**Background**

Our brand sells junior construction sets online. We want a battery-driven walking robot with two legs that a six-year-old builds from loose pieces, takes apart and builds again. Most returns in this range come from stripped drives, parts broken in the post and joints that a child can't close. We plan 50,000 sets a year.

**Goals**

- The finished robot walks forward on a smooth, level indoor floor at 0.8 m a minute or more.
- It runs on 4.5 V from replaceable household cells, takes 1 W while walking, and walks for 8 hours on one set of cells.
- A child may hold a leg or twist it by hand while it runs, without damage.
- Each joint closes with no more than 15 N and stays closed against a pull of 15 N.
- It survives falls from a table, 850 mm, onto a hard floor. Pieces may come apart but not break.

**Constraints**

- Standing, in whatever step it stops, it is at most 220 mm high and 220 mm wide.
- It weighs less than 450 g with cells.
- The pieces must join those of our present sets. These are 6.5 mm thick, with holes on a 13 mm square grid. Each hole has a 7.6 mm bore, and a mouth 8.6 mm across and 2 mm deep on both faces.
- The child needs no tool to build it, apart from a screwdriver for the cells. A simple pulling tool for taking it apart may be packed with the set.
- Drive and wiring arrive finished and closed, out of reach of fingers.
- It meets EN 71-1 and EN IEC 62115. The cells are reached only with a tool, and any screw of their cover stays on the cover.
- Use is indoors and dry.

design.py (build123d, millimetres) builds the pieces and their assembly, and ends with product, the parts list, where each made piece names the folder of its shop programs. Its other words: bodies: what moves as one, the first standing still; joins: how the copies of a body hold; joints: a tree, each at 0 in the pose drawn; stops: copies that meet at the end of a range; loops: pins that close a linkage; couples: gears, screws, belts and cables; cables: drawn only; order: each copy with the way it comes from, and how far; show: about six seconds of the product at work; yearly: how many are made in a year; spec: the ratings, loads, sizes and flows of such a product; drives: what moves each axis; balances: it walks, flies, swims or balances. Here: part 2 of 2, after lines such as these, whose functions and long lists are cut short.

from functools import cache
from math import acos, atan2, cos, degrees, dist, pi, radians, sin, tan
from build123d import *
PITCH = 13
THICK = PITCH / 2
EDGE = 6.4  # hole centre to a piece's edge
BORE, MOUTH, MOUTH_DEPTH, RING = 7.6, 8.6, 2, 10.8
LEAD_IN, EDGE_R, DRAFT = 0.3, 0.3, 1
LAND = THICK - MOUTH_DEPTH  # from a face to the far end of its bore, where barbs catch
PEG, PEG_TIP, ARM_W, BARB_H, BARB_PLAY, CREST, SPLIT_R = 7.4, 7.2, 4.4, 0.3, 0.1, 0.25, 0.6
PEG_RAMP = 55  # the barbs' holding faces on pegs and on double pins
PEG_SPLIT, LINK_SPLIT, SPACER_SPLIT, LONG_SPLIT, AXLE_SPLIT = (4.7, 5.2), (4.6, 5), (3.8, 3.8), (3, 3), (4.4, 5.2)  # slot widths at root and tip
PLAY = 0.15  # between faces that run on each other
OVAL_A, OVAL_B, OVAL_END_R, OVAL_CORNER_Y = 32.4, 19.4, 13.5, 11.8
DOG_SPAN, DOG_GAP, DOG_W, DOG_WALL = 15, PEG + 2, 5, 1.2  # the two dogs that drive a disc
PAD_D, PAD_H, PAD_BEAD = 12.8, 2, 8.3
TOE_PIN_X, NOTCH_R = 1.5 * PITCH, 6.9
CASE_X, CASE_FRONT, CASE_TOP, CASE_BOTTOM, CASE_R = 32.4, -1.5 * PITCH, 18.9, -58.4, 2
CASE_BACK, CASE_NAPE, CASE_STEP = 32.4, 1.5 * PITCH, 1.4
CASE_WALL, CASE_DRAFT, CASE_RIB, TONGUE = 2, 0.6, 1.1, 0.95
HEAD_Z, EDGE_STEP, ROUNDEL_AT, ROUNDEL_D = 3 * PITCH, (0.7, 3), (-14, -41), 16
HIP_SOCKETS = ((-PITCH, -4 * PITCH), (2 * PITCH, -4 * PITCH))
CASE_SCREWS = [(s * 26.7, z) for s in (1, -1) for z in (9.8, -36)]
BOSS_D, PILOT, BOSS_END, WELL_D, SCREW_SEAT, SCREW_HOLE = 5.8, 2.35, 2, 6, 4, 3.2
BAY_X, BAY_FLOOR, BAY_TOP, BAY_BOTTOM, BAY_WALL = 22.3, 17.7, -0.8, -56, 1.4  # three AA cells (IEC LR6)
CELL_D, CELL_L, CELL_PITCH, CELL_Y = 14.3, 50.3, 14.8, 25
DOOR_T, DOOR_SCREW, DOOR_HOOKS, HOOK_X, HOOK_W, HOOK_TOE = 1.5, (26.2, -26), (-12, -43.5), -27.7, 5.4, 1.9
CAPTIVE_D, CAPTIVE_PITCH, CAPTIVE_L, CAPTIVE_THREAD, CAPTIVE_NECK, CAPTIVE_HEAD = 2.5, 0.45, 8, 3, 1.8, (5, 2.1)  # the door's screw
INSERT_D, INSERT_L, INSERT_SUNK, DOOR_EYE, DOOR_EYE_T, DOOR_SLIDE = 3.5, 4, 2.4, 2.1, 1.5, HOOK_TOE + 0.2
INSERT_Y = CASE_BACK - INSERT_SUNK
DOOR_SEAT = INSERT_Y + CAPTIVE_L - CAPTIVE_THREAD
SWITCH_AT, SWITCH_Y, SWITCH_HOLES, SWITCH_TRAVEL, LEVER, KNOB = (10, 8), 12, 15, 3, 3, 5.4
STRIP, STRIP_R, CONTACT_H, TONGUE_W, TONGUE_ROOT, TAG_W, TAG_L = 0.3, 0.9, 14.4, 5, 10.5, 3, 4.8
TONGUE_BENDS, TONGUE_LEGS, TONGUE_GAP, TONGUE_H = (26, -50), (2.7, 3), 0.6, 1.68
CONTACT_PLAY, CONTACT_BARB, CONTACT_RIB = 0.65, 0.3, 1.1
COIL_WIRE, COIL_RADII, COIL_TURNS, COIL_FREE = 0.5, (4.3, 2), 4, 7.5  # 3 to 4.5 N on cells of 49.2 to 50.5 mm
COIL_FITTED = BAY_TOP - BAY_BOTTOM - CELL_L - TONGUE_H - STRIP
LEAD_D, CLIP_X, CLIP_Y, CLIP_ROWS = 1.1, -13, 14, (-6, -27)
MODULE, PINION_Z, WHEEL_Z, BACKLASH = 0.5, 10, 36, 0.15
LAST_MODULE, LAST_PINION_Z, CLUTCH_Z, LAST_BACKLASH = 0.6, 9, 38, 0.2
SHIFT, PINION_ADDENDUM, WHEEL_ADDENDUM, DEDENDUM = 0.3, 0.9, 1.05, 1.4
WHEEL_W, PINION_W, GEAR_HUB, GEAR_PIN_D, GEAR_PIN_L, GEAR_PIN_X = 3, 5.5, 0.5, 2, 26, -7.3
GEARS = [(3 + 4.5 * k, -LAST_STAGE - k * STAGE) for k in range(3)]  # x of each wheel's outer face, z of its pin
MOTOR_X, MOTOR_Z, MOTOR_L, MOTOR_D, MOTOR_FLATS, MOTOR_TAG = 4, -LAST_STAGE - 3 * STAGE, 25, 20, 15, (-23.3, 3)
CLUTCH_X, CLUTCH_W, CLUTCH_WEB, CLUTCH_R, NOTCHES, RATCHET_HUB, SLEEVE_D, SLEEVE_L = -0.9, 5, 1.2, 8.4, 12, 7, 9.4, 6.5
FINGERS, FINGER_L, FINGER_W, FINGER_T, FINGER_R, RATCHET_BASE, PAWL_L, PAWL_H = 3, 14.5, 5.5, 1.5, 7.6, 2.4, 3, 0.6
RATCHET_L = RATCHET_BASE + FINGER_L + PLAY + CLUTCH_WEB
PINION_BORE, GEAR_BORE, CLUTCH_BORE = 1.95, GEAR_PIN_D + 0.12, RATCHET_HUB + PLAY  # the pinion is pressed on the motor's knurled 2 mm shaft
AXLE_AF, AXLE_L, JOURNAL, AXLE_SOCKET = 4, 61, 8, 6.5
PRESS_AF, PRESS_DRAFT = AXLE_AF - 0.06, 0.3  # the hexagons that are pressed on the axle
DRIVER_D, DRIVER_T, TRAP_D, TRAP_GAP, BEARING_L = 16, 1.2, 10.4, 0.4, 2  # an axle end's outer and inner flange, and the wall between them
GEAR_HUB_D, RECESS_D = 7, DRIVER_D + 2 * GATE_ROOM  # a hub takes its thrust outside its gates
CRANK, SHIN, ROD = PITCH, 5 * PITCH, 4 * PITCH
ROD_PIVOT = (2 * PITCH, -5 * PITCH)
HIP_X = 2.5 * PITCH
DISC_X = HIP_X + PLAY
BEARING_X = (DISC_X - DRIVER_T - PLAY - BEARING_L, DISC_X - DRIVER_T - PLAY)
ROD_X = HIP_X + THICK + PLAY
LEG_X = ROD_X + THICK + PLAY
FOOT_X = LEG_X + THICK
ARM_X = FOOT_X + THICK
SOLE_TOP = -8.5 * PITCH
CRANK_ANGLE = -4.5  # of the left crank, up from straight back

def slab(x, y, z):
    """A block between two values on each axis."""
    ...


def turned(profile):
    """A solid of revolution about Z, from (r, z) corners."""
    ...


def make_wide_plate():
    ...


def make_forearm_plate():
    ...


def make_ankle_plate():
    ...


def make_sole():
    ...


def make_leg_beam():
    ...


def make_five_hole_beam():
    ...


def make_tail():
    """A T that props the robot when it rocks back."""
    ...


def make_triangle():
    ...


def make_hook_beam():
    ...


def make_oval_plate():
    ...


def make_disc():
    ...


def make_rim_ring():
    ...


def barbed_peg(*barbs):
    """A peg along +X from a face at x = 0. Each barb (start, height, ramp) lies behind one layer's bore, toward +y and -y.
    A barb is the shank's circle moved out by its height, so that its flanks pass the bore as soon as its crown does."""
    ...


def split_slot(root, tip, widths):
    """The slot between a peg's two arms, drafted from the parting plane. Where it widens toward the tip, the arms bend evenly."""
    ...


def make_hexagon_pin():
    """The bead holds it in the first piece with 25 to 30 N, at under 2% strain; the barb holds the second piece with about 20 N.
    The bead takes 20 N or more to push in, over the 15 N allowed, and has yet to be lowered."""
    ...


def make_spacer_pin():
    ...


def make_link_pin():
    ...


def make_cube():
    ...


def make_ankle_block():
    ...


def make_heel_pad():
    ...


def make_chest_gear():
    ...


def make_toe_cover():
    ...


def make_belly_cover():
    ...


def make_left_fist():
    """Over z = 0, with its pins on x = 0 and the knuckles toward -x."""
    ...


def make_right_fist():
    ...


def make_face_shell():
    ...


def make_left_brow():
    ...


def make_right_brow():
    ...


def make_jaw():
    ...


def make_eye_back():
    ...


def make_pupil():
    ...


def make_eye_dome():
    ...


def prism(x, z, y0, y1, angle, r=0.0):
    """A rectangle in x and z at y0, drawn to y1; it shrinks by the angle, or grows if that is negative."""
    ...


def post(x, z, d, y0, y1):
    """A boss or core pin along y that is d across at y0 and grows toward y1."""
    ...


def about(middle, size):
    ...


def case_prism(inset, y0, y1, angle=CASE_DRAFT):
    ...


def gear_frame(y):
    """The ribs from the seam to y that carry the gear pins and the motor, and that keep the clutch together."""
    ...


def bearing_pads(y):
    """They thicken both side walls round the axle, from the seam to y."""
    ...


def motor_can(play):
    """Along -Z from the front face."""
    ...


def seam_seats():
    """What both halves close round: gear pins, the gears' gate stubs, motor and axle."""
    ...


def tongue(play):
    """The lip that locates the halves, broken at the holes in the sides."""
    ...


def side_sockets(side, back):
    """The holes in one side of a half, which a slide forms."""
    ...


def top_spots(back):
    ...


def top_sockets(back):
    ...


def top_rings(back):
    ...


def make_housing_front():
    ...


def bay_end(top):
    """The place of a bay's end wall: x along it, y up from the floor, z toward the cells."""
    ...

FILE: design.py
def make_housing_back():
    """Carries the cell bay, the switch and the screws."""
    boss, nape_in, back_in = RING - 0.4, CASE_NAPE - CASE_WALL, CASE_BACK - CASE_WALL
    with BuildPart() as room:
        add(case_prism(CASE_WALL, 0, back_in))
        add(prism((-40, 40), (CASE_STEP - CASE_WALL, 40), nape_in, CASE_BACK, -CASE_DRAFT), mode=Mode.SUBTRACT)
        add(prism(about(0, 2 * (BAY_X + BAY_WALL)), (CASE_BOTTOM, BAY_TOP + BAY_WALL), BAY_FLOOR - BAY_WALL, CASE_BACK, -CASE_DRAFT), mode=Mode.SUBTRACT)
        add(gear_frame(nape_in + 0.5) + bearing_pads(CASE_BACK), mode=Mode.SUBTRACT)
        for s in (1, -1):
            add(prism((s * (HIP_X - LAND), s * 40), (CASE_BOTTOM, HIP_SOCKETS[1][1] + boss / 2), HIP_SOCKETS[1][0] - boss / 2, CASE_BACK, -CASE_DRAFT), mode=Mode.SUBTRACT)
            add(post(SWITCH_AT[0] + s * SWITCH_HOLES / 2, SWITCH_AT[1], 4.6, SWITCH_Y, CASE_NAPE), mode=Mode.SUBTRACT)
        for x, y, z in top_spots(True):
            add(prism(about(x, boss), (z - LAND, z), y - boss / 2, CASE_NAPE, -CASE_DRAFT), mode=Mode.SUBTRACT)
        for z in CLIP_ROWS:  # forks that keep the motor's lead off the gears
            add([prism(about(CLIP_X + s * LEAD_D, LEAD_D), about(z, 3), CLIP_Y - 1.2, BAY_FLOOR, -CASE_DRAFT) for s in (1, -1)], mode=Mode.SUBTRACT)
        add([post(x, z, WELL_D + 2.4, BOSS_END, CASE_BACK) for x, z in CASE_SCREWS], mode=Mode.SUBTRACT)
        add(prism((BAY_X, CASE_X), about(DOOR_SCREW[1], 2 * INSERT_D), INSERT_Y - INSERT_L - 2.5, CASE_BACK, -CASE_DRAFT), mode=Mode.SUBTRACT)
    with BuildPart() as bay:
        add(prism((-BAY_X, BAY_X), (BAY_BOTTOM, BAY_TOP), BAY_FLOOR, CASE_BACK + 1, -CASE_DRAFT))
        for top in (True, False):
            with BuildPart(mode=Mode.PRIVATE) as holders:  # the contacts slide in behind these
                for x in (CELL_PITCH / 2, -CELL_PITCH / 2, 1.5 * CELL_PITCH, -1.5 * CELL_PITCH):
                    add(prism(about(x, 5), (1.15, 2.15), 7, -1, -CASE_DRAFT))
                for x in (-CELL_PITCH / 2, 1.5 * CELL_PITCH, -1.5 * CELL_PITCH):  # their barbs bite into these
                    add(prism(about(x, CONTACT_RIB), (-1, 1.5), 7, -1, -CASE_DRAFT))
            add(bay_end(top) * holders.part, mode=Mode.SUBTRACT)
            add(bay_end(top) * slab(about(-CELL_PITCH, TAG_W + 0.4), (-BAY_WALL - 0.1, 0), (0, 1.1)))
        for s in (1, -1):
            add(slab(about(s * CELL_PITCH / 2, 1.2), (BAY_FLOOR, BAY_FLOOR + 3), (BAY_BOTTOM + 10, BAY_TOP - 10)), mode=Mode.SUBTRACT)
    with BuildPart() as back:
        add(case_prism(0, 0, CASE_BACK))
        add(prism((-40, 40), (CASE_STEP, 40), CASE_NAPE, CASE_BACK + 1, -CASE_DRAFT), mode=Mode.SUBTRACT)
        add([room.part, bay.part, tongue(0.08)], mode=Mode.SUBTRACT)
        add(top_rings(True))
        for x, z in CASE_SCREWS:
            add([post(x, z, WELL_D, SCREW_SEAT, CASE_BACK + 1), post(x, z, SCREW_HOLE, BOSS_END, SCREW_SEAT)], mode=Mode.SUBTRACT)
        with BuildSketch(Plane((DOOR_SCREW[0] + DOOR_SLIDE / 2, INSERT_Y, DOOR_SCREW[1]), x_dir=(1, 0, 0), z_dir=(0, 1, 0))):  # the loosened screw's tip slides here
            SlotCenterToCenter(DOOR_SLIDE, INSERT_D + 0.5)
        extrude(amount=INSERT_SUNK, taper=-DRAFT, mode=Mode.SUBTRACT)
        add(Solid.make_cylinder(INSERT_D / 2 - 0.04, INSERT_L + 1, Plane((DOOR_SCREW[0], INSERT_Y, DOOR_SCREW[1]), z_dir=(0, -1, 0))), mode=Mode.SUBTRACT)
        add([post(SWITCH_AT[0] + s * SWITCH_HOLES / 2, SWITCH_AT[1], 1.6, CASE_NAPE - 0.85, SWITCH_Y) for s in (1, -1)], mode=Mode.SUBTRACT)
        add(slab(about(SWITCH_AT[0], KNOB + SWITCH_TRAVEL + 0.8), (nape_in, CASE_NAPE), about(SWITCH_AT[1], KNOB + 0.5)), mode=Mode.SUBTRACT)
        add([slab((HOOK_X - 0.1, HOOK_X + HOOK_TOE + 1.7), (back_in, CASE_BACK), about(z, HOOK_W + 0.3)) for z in DOOR_HOOKS], mode=Mode.SUBTRACT)
        add(side_sockets(1, True) + side_sockets(-1, True) + top_sockets(True) + seam_seats(), mode=Mode.SUBTRACT)
    return back.part


def make_battery_door():
    """Slides 2 mm off two hooks between the hip plates. Its screw's neck runs in an eye smaller than the thread, which draws back into the pocket under the eye."""
    under, outer = CASE_BACK - CASE_WALL - 0.1, CASE_BACK + DOOR_T
    eye, well, rim = DOOR_SEAT - DOOR_EYE_T, CAPTIVE_HEAD[0] + 0.4, DOOR_SEAT + CAPTIVE_HEAD[1]
    with BuildPart() as door:
        add(prism((0.35 - CASE_X, CASE_X - HOOK_TOE - 0.4), (CASE_BOTTOM + 0.35, CASE_STEP - 0.15), CASE_BACK, outer, DRAFT, CASE_R))
        fillet(door.faces().sort_by(Axis.Y)[-1].edges(), 0.6)
        add(post(*DOOR_SCREW, well + 2, rim, outer - 0.7))
        add([post(*DOOR_SCREW, well, DOOR_SEAT, rim), post(*DOOR_SCREW, DOOR_EYE, eye, DOOR_SEAT), post(*DOOR_SCREW, CAPTIVE_D + 0.5, eye, CASE_BACK)], mode=Mode.SUBTRACT)
        for z in DOOR_HOOKS:
            add(slab((HOOK_X, HOOK_X + 1.3), (under, CASE_BACK), about(z, HOOK_W)))
            with BuildSketch(Plane.XY.offset(z)):
                Polygon((HOOK_X + 1.3, under), (HOOK_X - HOOK_TOE + 0.5, under), (HOOK_X - HOOK_TOE, under - 0.4), (HOOK_X - HOOK_TOE, under - 1.3), (HOOK_X + 1.3, under - 1.3), align=None)
            extrude(amount=HOOK_W / 2, both=True)
            add(door_window(z), mode=Mode.SUBTRACT)
        add([slab(about(x, 1.2), (outer, outer + 0.6), (-36, -20)) for x in (-3, 0, 3)])
    return door.part


def door_window(z):
    """Lets the steel through that forms a hook's toe."""
    return slab((HOOK_X - HOOK_TOE, HOOK_X), (CASE_BACK - CASE_WALL - 0.6, CASE_BACK + DOOR_T), about(z, HOOK_W)) - slab((HOOK_X - HOOK_TOE, HOOK_X), (0, CASE_BACK - 1), about(z, HOOK_W))


def make_switch_slider():
    """Along Z from the switch's plate."""
    flange = CASE_NAPE - CASE_WALL - SWITCH_Y - 0.2
    with BuildPart() as slider:
        with BuildSketch(Plane.XY.offset(flange - 1.2)):
            RectangleRounded(KNOB + 1.4, KNOB + 2.6, 0.6)
        extrude(amount=1.2)
        for z, amount in ((flange, 5.2), (flange - 1.2, 1.4 - flange)):
            with BuildSketch(Plane.XY.offset(z)):
                RectangleRounded(KNOB, KNOB, 0.6)
            extrude(amount=amount, taper=DRAFT)
        with BuildSketch():
            Rectangle(LEVER, LEVER)
        extrude(amount=flange + 3.8, taper=CASE_DRAFT, mode=Mode.SUBTRACT)
    return slider.part


def make_switch():
    with BuildPart() as switch:  # SS12F15 pattern
        add([slab(about(0, SWITCH_HOLES + 4.6), about(0, 5.8), (-0.4, 0)), slab(about(0, 10.4), about(0, 5.8), (-5, -0.4))])
        add([slab(about(x, 0.5), about(0, 1.6), (-8, -5)) for x in (-3, 0, 3)])
        add(slab(about(0, LEVER + SWITCH_TRAVEL), about(0, LEVER + 0.1), (-2, 0)), mode=Mode.SUBTRACT)
        with GridLocations(SWITCH_HOLES, 0, 2, 1):
            Cylinder(1.2, 2, mode=Mode.SUBTRACT)
    return switch.part


def make_switch_lever():
    with BuildPart() as lever:
        add(slab(about(0, LEVER), about(0, LEVER), (-1.95, 4)))
    return lever.part


def tongue_profile():
    """The arch that a cell's plus pole bears on, seen from the side, from its root toward -y."""
    point, angle, edges = Vector(TONGUE_ROOT, STRIP / 2), 0, []
    for bend, leg in zip(TONGUE_BENDS, TONGUE_LEGS):
        heading = Vector(-cos(radians(angle)), sin(radians(angle)))
        with BuildLine() as path:
            arc = JernArc(point, heading, STRIP_R + STRIP / 2, -bend)
            point = Line(arc @ 1, arc @ 1 + (arc % 1) * leg) @ 1
        edges, angle = edges + path.edges(), angle + bend
    with BuildSketch() as profile:
        trace(edges, STRIP)
    return profile.sketch


def contact_outline(cells):
    """Corners and their radii: barbs on both edges, and a solder tag on a single contact."""
    half = cells * CELL_PITCH / 2 - CONTACT_PLAY
    barbs = [(half + out, CONTACT_H * k + dy, 0.3) for k in (0.25, 0.75) for out, dy in ((0, -1), (CONTACT_BARB, 0), (0, 1))]
    edge = [(half, 0, 0.8), *barbs, (half, CONTACT_H, 0.8)]
    tag = [(-TAG_W / 2, 0, 0.3), (-TAG_W / 2, -TAG_L, 0.6), (TAG_W / 2, -TAG_L, 0.6), (TAG_W / 2, 0, 0.3)] if cells == 1 else []
    return [*edge, *((-x, y, r) for x, y, r in reversed(edge)), *tag]


def tongue_flat():
    """The flat length of each bend of a tongue, and where its tip lies in the flat."""
    bends = [radians(abs(bend)) * (STRIP_R + 0.43 * STRIP) for bend in TONGUE_BENDS]
    return bends, TONGUE_ROOT - sum(bends) - sum(TONGUE_LEGS)


def contact(cells, middles):
    """A plate for one or two cells, with a tongue at each plus pole."""
    tip = tongue_flat()[1]
    with BuildPart() as strip:
        with BuildSketch() as flat:
            Polygon(*[c[:2] for c in contact_outline(cells)], align=None)
            for x, y, r in contact_outline(cells):
                fillet(flat.vertices().sort_by_distance((x, y, 0))[0], r)
            for x in middles:
                with Locations((x, tip - TONGUE_GAP)):
                    Rectangle(TONGUE_W + 2 * TONGUE_GAP, TONGUE_ROOT + 0.4 - tip + TONGUE_GAP, align=(Align.CENTER, Align.MIN), mode=Mode.SUBTRACT)
                with Locations((x, TONGUE_ROOT)):
                    Rectangle(TONGUE_W, 1, align=(Align.CENTER, Align.MIN))
        extrude(amount=STRIP)
        for x in middles:
            extrude(Plane.YZ.offset(x) * tongue_profile(), TONGUE_W / 2, both=True)
    return strip.part


def make_plus_contact():
    return contact(1, [0])


def make_minus_contact():
    return contact(1, [])


def make_bridge_contact():
    return contact(2, [CELL_PITCH / 2])


def make_cell_spring():
    """A conical coil as fitted, with a flat turn at each end."""
    (base, top), steps = COIL_RADII, 12 * COIL_TURNS
    with BuildPart() as spring:
        with BuildLine():
            shares = [k / steps for k in range(steps + 1)]
            rises = [(1 - cos(pi * min(max((t - 0.12) / 0.8, 0), 1))) / 2 for t in shares]
            coil = Spline([Vector(base + (top - base) * t, 0, COIL_WIRE / 2 + (COIL_FITTED - COIL_WIRE) * h).rotate(Axis.Z, 360 * COIL_TURNS * t) for t, h in zip(shares, rises)])
        with BuildSketch(Plane(coil @ 0, z_dir=coil % 0)):
            Circle(COIL_WIRE / 2)
        sweep(path=coil, is_frenet=True)
    return spring.part


def gear_outline(teeth, shift, phase, module=MODULE, backlash=BACKLASH):
    """Involute teeth at 20 degrees; pinions have the positive shift; phase 0 puts a tooth on +x, 0.5 a gap."""
    pitch_r, alpha, addendum = module * teeth / 2, radians(20), PINION_ADDENDUM if shift > 0 else WHEEL_ADDENDUM
    base, tip, root = pitch_r * cos(alpha), pitch_r + module * (addendum + shift), pitch_r - module * (DEDENDUM - shift)
    half = (module * (pi / 2 + 2 * shift * tan(alpha)) - backlash / 2) / (2 * pitch_r) + tan(alpha) - alpha
    radii = [base + (tip - base) * k / 4 for k in range(5)]
    flank = [(r, half - tan(acos(base / r)) + acos(base / r)) for r in radii]
    with BuildSketch() as outline:
        with BuildLine():
            for k in range(teeth):
                middle, step = 2 * pi * (k + phase) / teeth, 2 * pi / teeth
                spot = lambda r, a: (r * cos(middle + a), r * sin(middle + a))
                Spline([spot(r, -a) for r, a in flank])
                Line(spot(tip, -flank[-1][1]), spot(tip, flank[-1][1]))
                Spline([spot(r, a) for r, a in reversed(flank)])
                Polyline(spot(base, half), spot(root, half), spot(root, step - half), spot(base, step - half))
        make_face()
    return outline.sketch


def make_motor_pinion():
    with BuildPart() as pinion:
        extrude(gear_outline(PINION_Z, SHIFT, 0), PINION_W - 0.5, dir=(0, 0, 1))
        add(turned([(0, 0), (1.25, 0), (PINION_BORE / 2, LEAD_IN), (PINION_BORE / 2, PINION_W), (0, PINION_W)]), mode=Mode.SUBTRACT)
    return pinion.part


def wheel_with(pinion):
    """From the wheel's outer face toward -Z."""
    with BuildPart() as gear:
        extrude(gear_outline(WHEEL_Z, -SHIFT, 0.5), WHEEL_W, dir=(0, 0, -1))
        for z in (0, 0.8 - WHEEL_W):
            add(turned([(3.8, z), (6.9, z), (6.9, z - 0.8), (3.8, z - 0.8)]), mode=Mode.SUBTRACT)
        extrude(Pos(0, 0, -WHEEL_W) * pinion, PINION_W, dir=(0, 0, -1))
        Cylinder(GEAR_HUB_D / 2, GEAR_HUB, align=(Align.CENTER, Align.CENTER, Align.MIN))
        r, end = GEAR_BORE / 2, -WHEEL_W - PINION_W
        add(turned([(0, GEAR_HUB), (r, GEAR_HUB), (r + 0.03, -WHEEL_W + 0.5), (r + 0.03, end + 0.2), (r + 0.2, end), (0, end)]), mode=Mode.SUBTRACT)
    return gear.part


def make_compound_gear():
    return wheel_with(gear_outline(PINION_Z, SHIFT, 0))


def make_last_gear():
    return wheel_with(gear_outline(LAST_PINION_Z, SHIFT, 0, LAST_MODULE, LAST_BACKLASH))


def pawl_outline(play=0.0):
    """A right-angled tooth that points along +x and reaches into the drum."""
    tip, root = CLUTCH_R + PAWL_H + play, FINGER_R - 0.3
    with BuildSketch() as tooth:
        Polygon((root, root - tip - 0.1), (tip, -0.1), (tip, 0.1), (root, tip + 0.1 - root), align=None)
    return tooth.sketch


def make_clutch_wheel():
    """A drum with notches inside. It is free on the ratchet's hub, in a sleeve that is longer than its teeth."""
    with BuildPart() as wheel:
        extrude(gear_outline(CLUTCH_Z, -SHIFT, 0.5, LAST_MODULE, LAST_BACKLASH), CLUTCH_W, dir=(0, 0, 1))
        with BuildSketch(Plane.XY.offset(CLUTCH_WEB)):
            Circle(CLUTCH_R)
            with PolarLocations(0, NOTCHES):
                add(pawl_outline(PLAY))
        extrude(amount=CLUTCH_W, mode=Mode.SUBTRACT)
        with BuildSketch():
            Circle(SLEEVE_D / 2)
        extrude(amount=SLEEVE_L, taper=CASE_DRAFT)
        Hole(CLUTCH_BORE / 2)
    return wheel.part


def ratchet_envelope():
    """Round, with a flat behind each finger; it widens toward the pawls."""
    with BuildPart() as envelope:
        with BuildSketch():
            Circle(CLUTCH_R - 0.3)
            with PolarLocations(FINGER_R - 0.15, FINGERS):
                Rectangle(2, 2 * FINGER_W, align=(Align.MIN, Align.CENTER), mode=Mode.SUBTRACT)
        extrude(amount=RATCHET_L, taper=-CASE_DRAFT)
    return envelope.part


def make_clutch_ratchet():
    """Pressed on the axle. Three straight fingers press with 4 N each as their pawls ride out of the drum's notches:
    0.15 N m either way at a friction of 0.2, 0.12 freshly greased and 0.18 run dry."""
    tip, shoulder = RATCHET_BASE + FINGER_L, RATCHET_L - SLEEVE_L - PLAY
    with BuildPart() as ratchet:
        Cylinder(CLUTCH_R, RATCHET_BASE, align=(Align.CENTER, Align.CENTER, Align.MIN))
        with BuildSketch(Plane.XY.offset(RATCHET_BASE)):
            with PolarLocations(FINGER_R - 0.15 - FINGER_T, FINGERS):
                Rectangle(FINGER_T + 1, FINGER_W, align=(Align.MIN, Align.CENTER))
        extrude(amount=FINGER_L, taper=CASE_DRAFT)
        add(ratchet_envelope(), mode=Mode.INTERSECT)
        r = RATCHET_HUB / 2
        add(turned([(0, 0), (r + 0.65, 0), (r + 0.5, shoulder), (r, shoulder), (r, RATCHET_L - LEAD_IN), (r - LEAD_IN, RATCHET_L), (0, RATCHET_L)]))
        with BuildSketch(Plane.XY.offset(tip - PAWL_L)):
            with PolarLocations(0, FINGERS):
                add(pawl_outline())
        extrude(amount=PAWL_L)
        with BuildSketch(Plane.XY.offset(RATCHET_L)):
            RegularPolygon(PRESS_AF / 2, 6, major_radius=False)
        extrude(amount=-AXLE_SOCKET, taper=-PRESS_DRAFT, mode=Mode.SUBTRACT)
        with BuildSketch(Plane.XY.offset(RATCHET_L - AXLE_SOCKET)):
            RegularPolygon(AXLE_AF / 2 + 0.02, 6, major_radius=False)
        extrude(amount=AXLE_SOCKET - RATCHET_L, taper=-CASE_DRAFT, mode=Mode.SUBTRACT)
    return ratchet.part


def make_axle():
    with BuildPart() as axle:
        with BuildSketch():
            RegularPolygon(AXLE_AF / 2, 6, major_radius=False)
        extrude(amount=AXLE_L / 2, both=True)
    return axle.part


def axle_socket(reach=0.0):
    """The hexagon in an axle end, from its floor toward -X."""
    with BuildPart() as hexagon:
        with BuildSketch(Plane.YZ.offset(AXLE_L / 2 - DISC_X)):
            RegularPolygon(PRESS_AF / 2, 6, major_radius=False)
        extrude(amount=-AXLE_SOCKET - reach, taper=-PRESS_DRAFT)
    return hexagon.part


def make_axle_end():
    """Along X from the disc's inner face, which seats on the outer flange. That flange takes the axle's thrust; the inner one traps the end in the housing.
    Two solid dogs carry the torque (15 N each as the clutch slips). The barbs only hold the disc on, without end play, with 30 to 45 N."""
    start, wall, r = AXLE_L / 2 - AXLE_SOCKET - DISC_X, BEARING_X[0] - TRAP_GAP - DISC_X, JOURNAL / 2
    inner = [(r - 0.4, wall - DRIVER_T), (TRAP_D / 2, wall - DRIVER_T), (TRAP_D / 2, wall), (r, wall)]
    outer = [(r, -DRIVER_T), (DRIVER_D / 2, -DRIVER_T), (DRIVER_D / 2, 0)]
    with BuildPart() as end:
        add(turned([(0, start), (r - 0.4, start), *inner, *outer, (0, 0)]), rotation=(0, 90, 0))
        with BuildSketch(Plane.YZ):
            Rectangle(DOG_SPAN, DOG_W)
            Rectangle(DOG_GAP, DOG_W, mode=Mode.SUBTRACT)
        extrude(amount=MOUTH_DEPTH - 0.1)
        chamfer([e for face in end.faces().group_by(Axis.X)[-1] for e in face.edges()], LEAD_IN)
        add(barbed_peg((LAND - (BORE - PEG) / 2 / tan(radians(PEG_RAMP)), BARB_H, PEG_RAMP)) - split_slot(0, THICK, AXLE_SPLIT))
        add(axle_socket(), mode=Mode.SUBTRACT)
    return end.part


def make_motor():
    with BuildPart() as motor:  # 130 size
        add(motor_can(0))
        add([slab(about(s * MOTOR_TAG[1], 2), (MOTOR_FLATS / 2, MOTOR_FLATS / 2 + 3.5), about(MOTOR_TAG[0], 0.3)) for s in (1, -1)])
        add(turned([(0, 2), (1.03, 2), (1.03, -MOTOR_L), (0, -MOTOR_L)]), mode=Mode.SUBTRACT)
    return motor.part


def make_motor_rotor():
    with BuildPart() as rotor:
        add(turned([(0, 9.5), (0.8, 9.5), (1, 9.3), (1, 0.1 - MOTOR_L), (0, 0.1 - MOTOR_L)]))
    return rotor.part


def leaded_disc(d, thick, spacing, lead):
    """A disc part that lies in XY, with two leads toward -y."""
    with BuildPart() as part:
        Cylinder(d / 2, thick)
        fillet(part.edges().filter_by(GeomType.CIRCLE), thick * 0.4)
        with GridLocations(spacing, 0, 2, 1):
            Cylinder(0.25, lead, rotation=(90, 0, 0), align=(Align.CENTER, Align.CENTER, Align.MIN))
    return part.part


def make_capacitor():
    return leaded_disc(6, 2.4, 5, 6.5)


def make_fuse():
    return leaded_disc(7.4, 3, 5, 9)


def make_cell():
    with BuildPart() as cell:  # IEC LR6
        r = CELL_D / 2
        add(turned([(0, 0), (r - 0.4, 0), (r, 0.5), (r, CELL_L - 1.7), (r - 0.4, CELL_L - 1.2), (2.55, CELL_L - 1.2), (2.55, CELL_L), (0, CELL_L)]))
    return cell.part


def make_gear_pin():
    with BuildPart() as pin:
        Cylinder(GEAR_PIN_D / 2, GEAR_PIN_L, align=(Align.CENTER, Align.CENTER, Align.MIN))
        chamfer(pin.edges().filter_by(GeomType.CIRCLE), 0.2)
    return pin.part


def pan_head(d, head_d, head_h):
    with BuildPart() as head:
        add(turned([(0, 0), (head_d / 2, 0), (head_d / 2, 0.58 * head_h), (0.33 * head_d, head_h), (0, head_h)]))
        with Locations((0, 0, head_h)):
            with PolarLocations(0, 2, angular_range=180):
                Box(0.5 * head_d, 0.2 * d, head_h, mode=Mode.SUBTRACT)
    return head.part


def tapping_screw(d, length, head_d, head_h):
    with BuildPart() as screw:
        add(turned([(0, -length), (0.1 * d, -length), (d / 2, 0.8 * d - length), (d / 2, 0), (0, 0)]))
        add(pan_head(d, head_d, head_h))
    return screw.part


def make_case_screw():
    return tapping_screw(2.9, 9.5, 5.5, 2.4)


def make_switch_screw():
    return tapping_screw(2.2, 6.5, 4.2, 1.8)


def make_door_screw():
    """A captive pan head screw with a neck between head and thread."""
    r, neck, back, (head_d, head_h) = CAPTIVE_D / 2, CAPTIVE_NECK / 2, CAPTIVE_THREAD - CAPTIVE_L, CAPTIVE_HEAD
    with BuildPart() as screw:
        add(turned([(0, -CAPTIVE_L), (r - 0.3, -CAPTIVE_L), (r, 0.3 - CAPTIVE_L), (r, back), (neck, back), (neck, 0), (0, 0)]))
        add(pan_head(CAPTIVE_D, head_d, head_h))
    return screw.part


def make_door_insert():
    with BuildPart() as insert:
        Cylinder(INSERT_D / 2, INSERT_L, align=(Align.CENTER, Align.CENTER, Align.MAX))
        Hole(CAPTIVE_D / 2)
    return insert.part


def linkage(side):
    """In the module's y and z: a side's crank pin and guide pin, and the angles of its leg and rod."""
    pin = (side * CRANK * cos(radians(CRANK_ANGLE)), side * CRANK * sin(radians(CRANK_ANGLE)))
    span = dist(pin, ROD_PIVOT)
    leg = atan2(ROD_PIVOT[0] - pin[0], pin[1] - ROD_PIVOT[1]) - acos((SHIN**2 + span**2 - ROD**2) / (2 * SHIN * span))
    guide = (pin[0] + SHIN * sin(leg), pin[1] - SHIN * cos(leg))
    return pin, guide, degrees(leg), degrees(atan2(ROD_PIVOT[1] - guide[1], ROD_PIVOT[0] - guide[0]))


def leg_in_module(side):
    pin, _, angle, _ = linkage(side)
    return Pos(0, *pin) * Rot(angle, 0, 0)


LEFT, RIGHT = SIDES = (1, -1)
LEAN = degrees(atan2(PAD_H, 4 * PITCH)) - linkage(RIGHT)[2]
TOE_EDGE = Rot(LEAN, 0, 0) * leg_in_module(RIGHT) * Pos(0, -2 * PITCH - EDGE + EDGE_R, SOLE_TOP - THICK)
TORSO = Pos(0, 0, -TOE_EDGE.position.Z) * Rot(LEAN, 0, 0)
SHAFT = TORSO * Rot(CRANK_ANGLE, 0, 0)
HEAD = TORSO * Pos(0, 0, HEAD_Z)
LEG = {s: TORSO * leg_in_module(s) for s in SIDES}
LINK = {s: TORSO * Pos(0, *linkage(s)[1]) * Rot(linkage(s)[3], 0, 0) for s in SIDES}
RATIOS = [-CLUTCH_Z / LAST_PINION_Z] + [-WHEEL_Z / PINION_Z] * 3  # from the output back to the motor
TURNS = [CRANK_ANGLE * RATIOS[0] * RATIOS[1] ** k for k in range(4)]
FRONTWARD, BACKWARD, UP, DOWN = (0, -1, 0), (0, 1, 0), (0, 0, 1), (0, 0, -1)


def across(x, y, z, turn=0):
    """A flat piece whose holes run along x; its own x points back."""
    return Pos(x, y, z) * Rot(turn, 0, 0) * Location(Plane.YZ)


def facing(x, y, z, turn=0):
    """A flat piece whose holes run along y; its own z points forward."""
    return Pos(x, y, z) * Location(Plane.XZ) * Rot(0, 0, turn)


def along(x, y, z, way, spin=0):
    """A pin whose tip points that way."""
    return Location(Plane((x, y, z), x_dir=way, z_dir=BACKWARD if way[2] else UP)) * Rot(spin, 0, 0)


def point(place, x=0, y=0, z=0):
    return [round(v, 3) for v in (place * Pos(x, y, z)).position]


def heading(place, way):
    return [round(v, 5) for v in (place * Pos(*way)).position - place.position]


# Each pin: where it sits, its body, and the pieces that it joins.
HEXAGON_PINS, SPACER_PINS, LINK_PINS = {}, {}, {}
for s, n in ((LEFT, 1), (RIGHT, 2)):
    inward, leg = (-s, 0, 0), f"leg {n}"
    fist = "Left fist-1" if s == LEFT else "Right fist-1"
    for k in (1, -1):
        HEXAGON_PINS["toe", s, k] = LEG[s] * along(s * FOOT_X + k * TOE_PIN_X, -2 * PITCH, SOLE_TOP + THICK, DOWN, 15 * k), leg, [f"Toe cover-{n}", f"Sole-{n}"]
        HEXAGON_PINS["fist", s, k] = LEG[s] * along(s * (ARM_X + 3 * THICK), -PITCH, (k - 3) * PITCH / 2, inward, 55), leg, [fist, f"Forearm plate-{n}"]
        SPACER_PINS["arm", s, k] = LEG[s] * along(s * (FOOT_X + THICK / 2), 0, k * PITCH, inward, 30), leg, [f"Leg beam-{n}", f"Wide plate-{n + 2}"]
        LINK_PINS["ankle", s, k] = LEG[s] * along(s * (FOOT_X + PITCH + k * THICK), -THICK, (k - 7) * PITCH, BACKWARD, 90), leg, [f"{'Dark' if k > 0 else 'Red'} ankle block-{n}", f"Ankle plate-{n}"]
    for k, (y, z) in enumerate(HIP_SOCKETS):
        LINK_PINS["hip", s, k] = TORSO * along(s * HIP_X, y, z, inward), "torso", ["Housing back-1" if k else "Housing front-1", f"Wide plate-{n}"]
    HEXAGON_PINS["hook", s] = LEG[s] * along(s * (ARM_X + 3 * THICK), 0, -2 * PITCH, inward, 55), leg, [f"Hook beam-{n}", f"Forearm plate-{n}"]
    HEXAGON_PINS["elbow", s] = LEG[s] * along(s * (ARM_X + 2 * THICK), 2 * PITCH, -n * PITCH, inward, 55), leg, [f"Forearm plate-{n}", f"Wide plate-{n + 2}"]
    HEXAGON_PINS["guide", s] = LINK[s] * along(s * FOOT_X, 0, 0, inward, 25), leg, [f"Leg beam-{n}", f"Five-hole beam-{n}"]
    HEXAGON_PINS["pivot", s] = TORSO * along(s * (ROD_X + THICK + 0.03), *ROD_PIVOT, inward, 20), "torso", [f"Five-hole beam-{n}", f"Wide plate-{n}"]
    HEXAGON_PINS["belt", s] = TORSO * along(s * 2 * PITCH, -2 * PITCH, -5 * PITCH, BACKWARD, 30), "torso", ["Five-hole beam-3", f"Red cube-{n}"]
    HEXAGON_PINS["belly", s] = TORSO * along(s * PITCH, -2.5 * PITCH, -5 * PITCH, BACKWARD), "torso", ["Belly cover-1", "Five-hole beam-3"]
    HEXAGON_PINS["eye", s] = HEAD * along(s * 2 * PITCH, 0, 0, BACKWARD), "torso", ["Oval plate-1", f"Dark cube-{n}"]
    SPACER_PINS["crank", s] = SHAFT * along(s * (DISC_X + 1.5 * THICK), s * CRANK, 0, inward, 30), "crank", [f"Disc-{n}", f"Leg beam-{n}"]
    SPACER_PINS["hook", s] = LEG[s] * along(s * (ARM_X + 1.5 * THICK), 0, 0, inward, 30), leg, [f"Wide plate-{n + 2}", f"Hook beam-{n}"]
    LINK_PINS["rear", s, 0] = HEAD * along(s * PITCH, 1.5 * PITCH, -OVAL_CORNER_Y, FRONTWARD), "torso", [f"Dark cube-{n + 2}", "Oval plate-2"]
    LINK_PINS["chest", s] = TORSO * along(s * PITCH, CASE_FRONT, 0, BACKWARD), "torso", ["Housing front-1", "Disc-3"]
    LINK_PINS["rear", s, 1] = HEAD * along(s * 2 * PITCH, 1.5 * PITCH, 0, FRONTWARD), "torso", [f"Dark cube-{n}", "Oval plate-2"]

if __name__ == "__main__":
    wide_plate, five_hole_beam, oval_plate, disc, cube, ankle_block = make_wide_plate(), make_five_hole_beam(), make_oval_plate(), make_disc(), make_cube(), make_ankle_block()
    forearm_plate, hook_beam, leg_beam, sole, ankle_plate, triangle = make_forearm_plate(), make_hook_beam(), make_leg_beam(), make_sole(), make_ankle_plate(), make_triangle()

    hexagon_pin, spacer_pin, link_pin, toe_cover, heel_pad, rim_ring = make_hexagon_pin(), make_spacer_pin(), make_link_pin(), make_toe_cover(), make_heel_pad(), make_rim_ring()
    compound_gear, gear_pin, axle_end, cell_spring, bridge_contact = make_compound_gear(), make_gear_pin(), make_axle_end(), make_cell_spring(), make_bridge_contact()
    cell, case_screw, switch_screw, eye_back, pupil, eye_dome = make_cell(), make_case_screw(), make_switch_screw(), make_eye_back(), make_pupil(), make_eye_dome()
    motor_at = TORSO * across(MOTOR_X, 0, MOTOR_Z)
    rotor_at = TORSO * across(MOTOR_X, 0, MOTOR_Z, 90 + TURNS[3])
    gears_at = [TORSO * across(x, 0, z, 90 + turn) for (x, z), turn in zip(GEARS, TURNS)]
    switch_at = TORSO * Location(Plane((SWITCH_AT[0], SWITCH_Y, SWITCH_AT[1]), x_dir=(1, 0, 0), z_dir=BACKWARD))
    upper, lower = (TORSO * Location(bay_end(top)) for top in (True, False))
    eyes = [HEAD * facing(s * 2 * PITCH, -THICK, 0) for s in SIDES]
    assembly = Compound(children=[
        TORSO * make_housing_back(),  # Housing back-1
        TORSO * make_housing_front(),  # Housing front-1
        TORSO * make_battery_door(),  # Battery door-1
        *[TORSO * facing(x, SCREW_SEAT, z) * Rot(180, 0, 0) * case_screw for x, z in CASE_SCREWS],  # Case screw
        TORSO * facing(DOOR_SCREW[0], INSERT_Y, DOOR_SCREW[1]) * Rot(180, 0, 0) * make_door_insert(),  # Door insert-1
        TORSO * facing(DOOR_SCREW[0], DOOR_SEAT, DOOR_SCREW[1]) * Rot(180, 0, 0) * make_door_screw(),  # Door screw-1
        upper * Pos(-CELL_PITCH, 0) * make_plus_contact(),  # Plus contact-1
        lower * Pos(-CELL_PITCH, 0) * make_minus_contact(),  # Minus contact-1
        upper * Pos(CELL_PITCH / 2, 0) * bridge_contact,  # Bridge contact-1
        lower * Pos(CELL_PITCH / 2, CONTACT_H) * Rot(0, 0, 180) * bridge_contact,  # Bridge contact-2
        *[end * Pos(k * CELL_PITCH, CELL_Y - BAY_FLOOR, STRIP) * cell_spring for end, k in ((upper, 0), (lower, 1), (lower, -1))],  # Cell spring
        *[TORSO * Pos(s * CELL_PITCH, CELL_Y, BAY_TOP - TONGUE_H - CELL_L) * cell for s in SIDES],  # Cell
        TORSO * Pos(0, CELL_Y, BAY_BOTTOM + TONGUE_H + CELL_L) * Rot(180, 0, 0) * cell,  # Cell-3
        switch_at * make_switch(),  # Switch-1
        switch_at * Pos(SWITCH_TRAVEL / 2, 0, 0) * make_switch_lever(),  # Switch lever-1
        switch_at * Pos(SWITCH_TRAVEL / 2, 0, 0) * make_switch_slider(),  # Switch slider-1
        *[switch_at * Pos(s * SWITCH_HOLES / 2, 0, -0.4) * Rot(180, 0, 0) * switch_screw for s in SIDES],  # Switch screw
        TORSO * Pos(CELL_PITCH + 7.5, 11.4, BAY_TOP - STRIP - 0.25) * Rot(0, 0, -90) * make_fuse(),  # Fuse-1
        motor_at * make_motor(),  # Motor-1
        rotor_at * make_motor_rotor(),  # Motor rotor-1
        rotor_at * Pos(0, 0, 4) * make_motor_pinion(),  # Motor pinion-1
        motor_at * Pos(0, MOTOR_FLATS / 2 + 8, MOTOR_TAG[0] + 0.4) * make_capacitor(),  # Capacitor-1
        gears_at[0] * make_last_gear(),  # Last gear-1
        *[place * compound_gear for place in gears_at[1:]],  # Compound gear
        *[TORSO * across(GEAR_PIN_X, 0, z) * gear_pin for _, z in GEARS],  # Gear pin
        SHAFT * across(CLUTCH_X, 0, 0, 90) * Rot(180, 0, 0) * make_clutch_wheel(),  # Clutch wheel-1
        SHAFT * across(CLUTCH_X - RATCHET_L, 0, 0) * make_clutch_ratchet(),  # Clutch ratchet-1
        SHAFT * across(0, 0, 0) * make_axle(),  # Axle-1
        *[SHAFT * along(s * DISC_X, 0, 0, (s, 0, 0)) * axle_end for s in SIDES],  # Axle end
        *[SHAFT * across(s * (DISC_X + THICK / 2), 0, 0) * Rot(0, 90 - 90 * s, 0) * disc for s in SIDES],  # Disc
        TORSO * facing(0, CASE_FRONT - THICK / 2, 0) * disc,  # Disc-3
        *[SHAFT * across(s * (DISC_X + THICK / 2), 0, 0) * rim_ring for s in SIDES],  # Rim ring
        TORSO * facing(0, CASE_FRONT - THICK, 0, 4) * make_chest_gear(),  # Chest gear-1
        *[TORSO * across(s * (HIP_X + THICK / 2), 0, -4 * PITCH) * wide_plate for s in SIDES],  # Wide plate
        *[LEG[s] * across(s * (ARM_X + THICK / 2), PITCH, 0, 90) * wide_plate for s in SIDES],  # Wide plate
        *[LINK[s] * across(s * (ROD_X + THICK / 2), ROD / 2, 0) * five_hole_beam for s in SIDES],  # Five-hole beam
        TORSO * facing(0, CASE_FRONT - THICK / 2, -5 * PITCH) * five_hole_beam,  # Five-hole beam-3
        HEAD * Pos(0, PITCH, 1.5 * THICK) * five_hole_beam,  # Five-hole beam-4
        *[TORSO * facing(s * 2 * PITCH, -PITCH, -5 * PITCH) * cube for s in SIDES],  # Red cube
        TORSO * facing(0, 2.5 * PITCH + THICK / 2, -5 * PITCH) * make_tail(),  # Tail-1
        TORSO * facing(0, -2 * PITCH, -5 * PITCH) * make_belly_cover(),  # Belly cover-1
        *[HEAD * facing(s * 2 * PITCH, PITCH, 0, 90) * cube for s in SIDES],  # Dark cube
        *[HEAD * facing(s * PITCH, PITCH, -OVAL_CORNER_Y, 90) * cube for s in SIDES],  # Dark cube
        *[HEAD * facing(0, PITCH + k * 1.5 * THICK, 0) * oval_plate for k in (-1, 1)],  # Oval plate
        HEAD * facing(0, 0, 0) * make_face_shell(),  # Face shell-1
        HEAD * facing(0, 0, 0) * make_jaw(),  # Jaw-1
        HEAD * facing(0, 0, 0) * make_left_brow(),  # Left brow-1
        HEAD * facing(0, 0, 0) * make_right_brow(),  # Right brow-1
        *[eye * eye_back for eye in eyes],  # Eye back
        *[eye * pupil for eye in eyes],  # Pupil
        *[eye * eye_dome for eye in eyes],  # Eye dome
        *[LEG[s] * across(s * (LEG_X + THICK / 2), 0, -3 * PITCH, 90) * leg_beam for s in SIDES],  # Leg beam
        *[LEG[s] * Pos(s * FOOT_X, 0, SOLE_TOP - THICK / 2) * Rot(0, 0, 90) * sole for s in SIDES],  # Sole
        *[LEG[s] * Pos(s * FOOT_X + k * 1.5 * PITCH, 2 * PITCH, SOLE_TOP - THICK) * Rot(180, 0, 0) * heel_pad for s in SIDES for k in (1, -1)],  # Heel pad
        *[LEG[s] * Pos(s * (FOOT_X + THICK), 0, -7 * PITCH) * Rot(0, 0, 90 + 90 * s) * facing(0, 0, 0, 90) * ankle_block for s in SIDES],  # Red ankle block
        *[TORSO * Location(Plane((s * 2 * PITCH, PITCH, -5 * PITCH), x_dir=FRONTWARD, z_dir=(0, 0, -s))) * ankle_block for s in SIDES],  # Red ankle block
        *[LEG[s] * Pos(s * (FOOT_X + 3 * THICK), 0, -7 * PITCH) * Rot(0, 0, 90 - 90 * s) * facing(0, 0, 0, 90) * ankle_block for s in SIDES],  # Dark ankle block
        *[LEG[s] * facing(s * (FOOT_X + PITCH), -1.5 * THICK, -7 * PITCH, 90) * ankle_plate for s in SIDES],  # Ankle plate
        *[LEG[s] * across(s * (FOOT_X + 4.5 * THICK), 0, -8 * PITCH) * triangle for s in SIDES],  # Triangle
        *[LEG[s] * Pos(s * FOOT_X, -2 * PITCH, SOLE_TOP) * toe_cover for s in SIDES],  # Toe cover
        *[LEG[s] * across(s * (ARM_X + 1.5 * THICK), 0, -1.5 * PITCH) * forearm_plate for s in SIDES],  # Forearm plate
        *[LEG[s] * across(s * (ARM_X + 2.5 * THICK), 0, 0) * hook_beam for s in SIDES],  # Hook beam
        LEG[LEFT] * across(ARM_X + 2 * THICK, -PITCH, -1.5 * PITCH) * make_left_fist(),  # Left fist-1
        LEG[RIGHT] * across(-ARM_X - 2 * THICK, -PITCH, -1.5 * PITCH) * Rot(0, 180, 0) * make_right_fist(),  # Right fist-1
        *[place * hexagon_pin for place, _, _ in HEXAGON_PINS.values()],  # Hexagon pin
        *[place * spacer_pin for place, _, _ in SPACER_PINS.values()],  # Spacer pin
        *[place * link_pin for place, _, _ in LINK_PINS.values()],  # Link pin
    ])

GREY, DARK, SLATE, RED, TURQUOISE, WHITE = (f"{c} plastic" for c in ("#9c9a9d", "#3d3431", "#505259", "#e02a3c", "#12b5d0", "#eeeae0"))
ABS, POM = "ABS", "acetal (POM)"
MADE = {
    "Housing back": (ABS, GREY), "Housing front": (ABS, GREY), "Battery door": (ABS, GREY), "Switch slider": (ABS, RED),
    **{f"{kind} contact": ("phosphor bronze", "nickel") for kind in ("Plus", "Minus", "Bridge")},
    "Motor pinion": (POM, WHITE), "Compound gear": (POM, WHITE), "Last gear": (POM, WHITE), "Clutch wheel": (POM, WHITE), "Clutch ratchet": (POM, WHITE),
    "Axle": ("free-cutting steel 11SMnPb30", "zinc steel"), "Axle end": (POM, GREY),
    "Disc": (ABS, GREY), "Rim ring": ("TPE", RED), "Chest gear": (ABS, RED), "Belly cover": (ABS, SLATE),
    "Wide plate": (ABS, TURQUOISE), "Forearm plate": (ABS, TURQUOISE), "Ankle plate": (ABS, TURQUOISE), "Sole": (ABS, TURQUOISE),
    "Leg beam": (ABS, DARK), "Five-hole beam": (ABS, DARK), "Tail": (ABS, DARK), "Hook beam": (ABS, RED), "Triangle": (ABS, RED),
    "Red cube": (ABS, RED, "cube"), "Dark cube": (ABS, DARK, "cube"), "Red ankle block": (ABS, RED, "ankle_block"), "Dark ankle block": (ABS, DARK, "ankle_block"),
    "Oval plate": (ABS, RED), "Face shell": (ABS, RED), "Jaw": (ABS, SLATE), "Left brow": (ABS, SLATE), "Right brow": (ABS, SLATE),
    "Toe cover": (ABS, SLATE), "Heel pad": ("TPE", SLATE), "Left fist": (ABS, RED), "Right fist": (ABS, RED),
    "Hexagon pin": (POM, DARK), "Spacer pin": (POM, GREY), "Link pin": (POM, DARK),
}
pieces = {name: {"folder": folder[0] if folder else name.lower().replace(" ", "_").replace("-", "_"), "material": material, "finish": finish} for name, (material, finish, *folder) in MADE.items()}
for name in ("Plus contact", "Minus contact", "Bridge contact"):
    pieces[name]["flexible"] = True
MOTOR, SWITCH, EYE = "brushed DC motor, size 130, knurled shaft, 4.5 V, 12000 rpm, 1.2 A stalled", "slide switch, SS12F15 pattern, 6 V 1 A", "wobble eye 11 mm with barbed stem"
pieces |= {
    "Case screw": {"bought": "TAPPING 2.9x9.5"}, "Switch screw": {"bought": "TAPPING 2.2x6.5"}, "Gear pin": {"bought": f"ISO2338 {GEAR_PIN_D}x{GEAR_PIN_L}"}, "Cell": {"bought": "CELL AA", "grams": 23.5},
    "Door insert": {"bought": f"INSERT M{CAPTIVE_D}x{INSERT_L}"},
    "Door screw": {"bought": f"captive pan head screw M{CAPTIVE_D}x{CAPTIVE_L}, cross recess, necked shank", "finish": "zinc steel", "grams": 0.4, "threads": [{"male": True, "d": CAPTIVE_D, "pitch": CAPTIVE_PITCH, "from": [0, 0, CAPTIVE_THREAD - CAPTIVE_L], "to": [0, 0, -CAPTIVE_L]}]},
    "Motor": {"bought": MOTOR, "finish": "zinc steel", "grams": 17}, "Motor rotor": {"bought": MOTOR, "finish": "steel", "grams": 1},
    "Switch": {"bought": SWITCH, "finish": "nickel", "grams": 1}, "Switch lever": {"bought": SWITCH, "finish": "black plastic", "grams": 0.1},
    "Cell spring": {"bought": f"conical battery spring for AA, nickel-plated wire {COIL_WIRE}, FREE {COIL_FREE}", "finish": "nickel", "grams": 0.12},
    "Capacitor": {"bought": "ceramic disc capacitor 100 nF 50 V", "finish": "#c8872e plastic", "grams": 0.2},
    "Fuse": {"bought": "resettable PTC fuse, holds 0.3 A, trips at 0.6 A, 1.1 ohm, 60 V", "finish": "#d8b23a plastic", "grams": 0.3},
    "Eye back": {"bought": EYE, "material": "PS", "finish": "white plastic", "grams": 0.12},
    "Pupil": {"bought": EYE, "material": "PS", "finish": "black plastic", "grams": 0.02},
    "Eye dome": {"bought": EYE, "material": "PET", "finish": "clear", "grams": 0.04},
}

PIN_KINDS = {"Hexagon pin": HEXAGON_PINS, "Spacer pin": SPACER_PINS, "Link pin": LINK_PINS}
PINS = {(kind.split()[0].lower(), *key): (f"{kind}-{k + 1}", *row) for kind, table in PIN_KINDS.items() for k, (key, row) in enumerate(table.items())}
# The clutch wheel turns on its own above 0.15 N m, and the chest gear can be twirled on its peg
bodies = {"torso": [], "crank": ["Clutch wheel-1", "Clutch ratchet-1", "Axle-1"], "rotor": ["Motor rotor-1", "Motor pinion-1"], "slider": ["Switch lever-1", "Switch slider-1"]}
GEAR_COPIES = {"gear 1": "Last gear-1", "gear 2": "Compound gear-1", "gear 3": "Compound gear-2"}
bodies |= {body: [copy] for body, copy in GEAR_COPIES.items()}
SPRUNG = ("Bridge contact-1", "Bridge contact-2", "Minus contact-1")
joins = [
    ["Motor pinion-1", "Motor rotor-1", "press"], ["Switch slider-1", "Switch lever-1", "press"], ["Clutch ratchet-1", "Axle-1", "press"],
    ["Door insert-1", "Housing back-1", "press"],
    ["Capacitor-1", "Motor-1", "solder"], ["Fuse-1", "Plus contact-1", "solder"],
    *([f"Cell spring-{k + 1}", strip, "solder"] for k, strip in enumerate(SPRUNG)),
    *([trim, "Oval plate-1", "snap"] for trim in ("Face shell-1", "Jaw-1", "Left brow-1", "Right brow-1")),
    ["Chest gear-1", "Disc-3", "snap"],
]
joints = [{"name": "crank", "type": "hinge", "on": "torso", "moves": "crank", "at": point(TORSO), "axis": [1, 0, 0]}]
joints += [{"name": f"gear {k + 1}", "type": "hinge", "on": "torso", "moves": f"gear {k + 1}", "at": point(TORSO, x, 0, z), "axis": [1, 0, 0]} for k, (x, z) in enumerate(GEARS)]
joints += [
    {"name": "rotor", "type": "hinge", "on": "torso", "moves": "rotor", "at": point(TORSO, MOTOR_X, 0, MOTOR_Z), "axis": [1, 0, 0]},
    {"name": "switch", "type": "slide", "on": "torso", "moves": "slider", "at": point(TORSO, SWITCH_AT[0], SWITCH_Y, SWITCH_AT[1]), "axis": [-1, 0, 0], "range": [0, SWITCH_TRAVEL], "holds_by": ["Switch lever-1", "Switch-1"]},
]
loops = []
for s, n, word in ((LEFT, 1, "left"), (RIGHT, 2, "right")):
    fist = f"{word.title()} fist-1"
    bodies["crank"] += [f"Axle end-{n}", f"Disc-{n}", f"Rim ring-{n}"]
    bodies[f"rod {n}"] = [f"Five-hole beam-{n}"]
    bodies[f"leg {n}"] = [f"{p}-{n}" for p in ("Leg beam", "Sole", "Red ankle block", "Dark ankle block", "Ankle plate", "Triangle", "Toe cover", "Forearm plate", "Hook beam")]
    bodies[f"leg {n}"] += [f"Wide plate-{n + 2}", f"Heel pad-{2 * n - 1}", f"Heel pad-{2 * n}", fist]
    joins += [[f"Axle end-{n}", "Axle-1", "press"], [f"Disc-{n}", f"Axle end-{n}", "snap"], [f"Red cube-{n}", f"Wide plate-{n}", "snap"], [f"Eye back-{n}", PINS["hexagon", "eye", s][0], "press"]]
    joins += [[f"Dark cube-{n}", "Five-hole beam-4", "snap"], [f"Dark cube-{n + 2}", "Housing back-1", "snap"]] + [[f"Heel pad-{2 * n - k}", f"Sole-{n}", "snap"] for k in (0, 1)]
    joins += [[f"Red ankle block-{n + 2}", other, "snap"] for other in (f"Wide plate-{n}", "Tail-1")]
    joins += [[f"{block} ankle block-{n}", f"{other}-{n}", "snap"] for block, other in (("Red", "Sole"), ("Dark", "Sole"), ("Red", "Leg beam"), ("Dark", "Triangle"))]
    joints += [
        {"name": f"{word} leg", "type": "hinge", "on": "crank", "moves": f"leg {n}", "at": point(LEG[s], s * (LEG_X + THICK / 2)), "axis": [1, 0, 0]},
        {"name": f"{word} rod", "type": "hinge", "on": "torso", "moves": f"rod {n}", "at": point(TORSO, s * (ROD_X + THICK / 2), *ROD_PIVOT), "axis": [1, 0, 0]},
    ]
    loops.append({"between": [f"leg {n}", f"rod {n}"], "at": point(LINK[s], s * (LEG_X + THICK / 2)), "axis": [1, 0, 0]})
# At the six pivots the barbs only keep the pin in, and the pieces turn on its shank
for name, _, body, held in PINS.values():
    bodies[body].append(name)
    joins += [[name, other, "snap"] for other in held]
TRAIN = [("crank", "Clutch wheel-1"), *GEAR_COPIES.items(), ("rotor", "Motor pinion-1")]


def put(copies, place, way, travel=30):
    return {"put": [copies] if isinstance(copies, str) else copies, "from": heading(place, way), "travel": travel}


def pins(*role):
    return [row[0] for key, row in PINS.items() if key[: len(role)] == role]


def group(name, first, *steps):
    return {"group": name, "steps": [{"put": [first] if isinstance(first, str) else first}, *steps]}


def lead(colour, *stops):
    """A 26 AWG lead through points of the module, each with its direction."""
    return {"d": LEAD_D, "finish": f"{colour} plastic", "through": [["torso", point(TORSO, *p), heading(TORSO, way)] for p, way in stops]}


LEFTWARD, RIGHTWARD = (1, 0, 0), (-1, 0, 0)
order = [
    {"put": ["Housing back-1"]}, put("Door insert-1", TORSO, BACKWARD),
    *[group(f"contact {k + 1}", strip, put(f"Cell spring-{k + 1}", TORSO, UP if k else DOWN, 10)) for k, strip in enumerate(SPRUNG)],
    *[put(copy, TORSO, BACKWARD) for copy in ("Plus contact-1", "@contact 1", "@contact 2", "@contact 3")],
    group("switch", ["Switch-1", "Switch lever-1"], put("Switch slider-1", TORSO, BACKWARD, 12)),
    put("@switch", TORSO, FRONTWARD), put(["Switch screw-1", "Switch screw-2"], TORSO, FRONTWARD),
    put("Fuse-1", TORSO, FRONTWARD),
    group("motor", ["Motor-1", "Motor rotor-1"], put("Motor pinion-1", TORSO, LEFTWARD, 12), put("Capacitor-1", TORSO, UP, 12)),
    *[group(body, copy, put(f"Gear pin-{k + 1}", TORSO, RIGHTWARD)) for k, (body, copy) in enumerate(GEAR_COPIES.items())],
    group("output", "Axle-1", put("Clutch ratchet-1", TORSO, LEFTWARD, 55), put("Clutch wheel-1", TORSO, LEFTWARD, 40), put("Axle end-1", TORSO, LEFTWARD, 10), put("Axle end-2", TORSO, RIGHTWARD, 10)),
    # Motor, gears and output are laid in one by one, each turned until its teeth mesh; the grease on teeth, pawls and journals is not drawn
    group("train", "@motor", *[put(f"@{name}", TORSO, UP) for name in ("gear 3", "gear 2", "gear 1", "output")]),
    put("@train", TORSO, FRONTWARD), put("Housing front-1", TORSO, FRONTWARD),
    put([f"Case screw-{k}" for k in (1, 2, 3, 4)], TORSO, BACKWARD, 45),
    put(["Cell-1", "Cell-2", "Cell-3"], TORSO, BACKWARD),
    {"put": ["Battery door-1"], "path": [heading(TORSO, (DOOR_SLIDE, 0, 0)), heading(TORSO, (0, 15, 0))]},
    put("Door screw-1", TORSO, BACKWARD),  # driven once through the door's eye, in which it then stays
]
for s, n in ((LEFT, 1), (RIGHT, 2)):
    order += [group(f"hip {n}", f"Wide plate-{n}", put(f"Red cube-{n}", TORSO, (-s, 0, 0)), put(f"Red ankle block-{n + 2}", TORSO, (-s, 0, 0)))]
    order += [put(pins("link", "hip", s), TORSO, (s, 0, 0)), put(f"@hip {n}", TORSO, (s, 0, 0))]
order += [put(copies, TORSO, FRONTWARD) for copies in ("Five-hole beam-3", pins("hexagon", "belt"), "Belly cover-1", pins("hexagon", "belly"), pins("link", "chest"), "Disc-3", "Chest gear-1")]
order += [
    put("Tail-1", TORSO, BACKWARD),
    group(
        "head", "Oval plate-2",
        *[put(copies, TORSO, FRONTWARD) for copies in (pins("link", "rear"), ["Dark cube-1", "Dark cube-2"], ["Dark cube-3", "Dark cube-4"])],
        put("Five-hole beam-4", TORSO, UP), put("Oval plate-1", TORSO, FRONTWARD),
        *[put(copies, TORSO, FRONTWARD) for copies in (pins("hexagon", "eye"), ["Eye back-1", "Pupil-1", "Eye dome-1"], ["Eye back-2", "Pupil-2", "Eye dome-2"], "Jaw-1", ["Left brow-1", "Right brow-1"], "Face shell-1")],
    ),
    put("@head", TORSO, UP),
]
for s, n, word in ((LEFT, 1, "Left"), (RIGHT, 2, "Right")):
    out, leg = (s, 0, 0), LEG[s]
    arm = (pins("spacer", "arm", s), f"Wide plate-{n + 2}", f"Forearm plate-{n}", pins("hexagon", "elbow", s), pins("spacer", "hook", s), f"Hook beam-{n}", pins("hexagon", "hook", s), f"{word} fist-1", pins("hexagon", "fist", s))
    order += [
        group(f"disc {n}", f"Disc-{n}", put(f"Rim ring-{n}", TORSO, out, 10)),
        *[put(copies, TORSO, out) for copies in (f"@disc {n}", pins("spacer", "crank", s), f"Five-hole beam-{n}", pins("hexagon", "pivot", s))],
        group(
            f"leg {n}", f"Sole-{n}", put([f"Heel pad-{2 * n - 1}", f"Heel pad-{2 * n}"], leg, DOWN, 10),
            put(f"Red ankle block-{n}", leg, UP), put(f"Dark ankle block-{n}", leg, UP), put(pins("link", "ankle", s), leg, FRONTWARD, 40), put(f"Ankle plate-{n}", leg, FRONTWARD, 40),
            put(f"Leg beam-{n}", leg, (-s, 0, 0), 35), put(f"Toe cover-{n}", leg, FRONTWARD), put(pins("hexagon", "toe", s), leg, UP), put(f"Triangle-{n}", leg, out),
            *[put(copies, leg, out) for copies in arm],
        ),
        put(f"@leg {n}", TORSO, out, 40), put(pins("hexagon", "guide", s), TORSO, out, 50),
    ]

product = {
    "name": "Two-legged walking robot from a junior construction kit",
    "yearly": 50000,
    "pieces": pieces,
    "bodies": bodies,
    "joins": joins,
    "joints": joints,
    "loops": loops,
    "couples": [{"follows": b[0], "drive": a[0], "ratio": ratio, "between": [b[1], a[1]]} for a, b, ratio in zip(TRAIN, TRAIN[1:], RATIOS)],
    "stops": [{"joint": "switch", "at": at, "between": ["Switch lever-1", "Switch-1"]} for at in (0, SWITCH_TRAVEL)],
    # 197 to 1 gives 51 rpm walking, and 0.26 N m stalled on fresh cells or 0.20 at 3.6 V; the clutch slips at 0.15 N m.
    "drives": [{"joint": "crank", "by": ["Motor-1", "Motor rotor-1"], "rated": 0.075, "peak": 0.15, "speed": 305, "brake": False}],
    "balances": True,
    # One rail: 4.5 V from three AA cells in series, 0.22 A walking. Behind cells and fuse (1.6 ohm) a jammed motor draws 0.84 A, or 0.67 A at 3.6 V: both trip the fuse.
    # Plus contact, PTC fuse, red lead, slide switch (the only stop), orange lead, motor with 100 nF across it, black lead, minus contact.
    "cables": [
        lead("red", ((CELL_PITCH - 1.5, 8.9, -1.35), (-0.6, -0.8, 0)), ((SWITCH_AT[0], 4.5, SWITCH_AT[1] - 0.8), UP)),
        lead("orange", ((SWITCH_AT[0] - 3, 4.5, SWITCH_AT[1] + 0.8), UP), ((1, 6.5, 14.8), (-0.8, 0.6, 0)), *(((CLIP_X, CLIP_Y, z), DOWN) for z in (2, *CLIP_ROWS)), ((CLIP_X, 4, MOTOR_Z + 13), FRONTWARD), ((MOTOR_X + MOTOR_TAG[0] + 0.2, -3.5, MOTOR_Z + 10), RIGHTWARD)),
        lead("black", ((-CELL_PITCH, 13.8, BAY_BOTTOM + STRIP), UP), ((-CELL_PITCH, 13.8, MOTOR_Z + 3), UP), ((MOTOR_X + MOTOR_TAG[0], MOTOR_TAG[1] + 1, MOTOR_Z + 10), FRONTWARD)),
    ],
    "order": order,
    "show": [{"move": {"switch": SWITCH_TRAVEL}, "seconds": 0.4}, {"move": {"crank": -1440}, "seconds": 4.8, "steady": True}, {"move": {"switch": 0}, "seconds": 0.4}],
    "spec": {"grams": 385, "volts": 4.5, "watts": 1, "run_hours": 8},
}
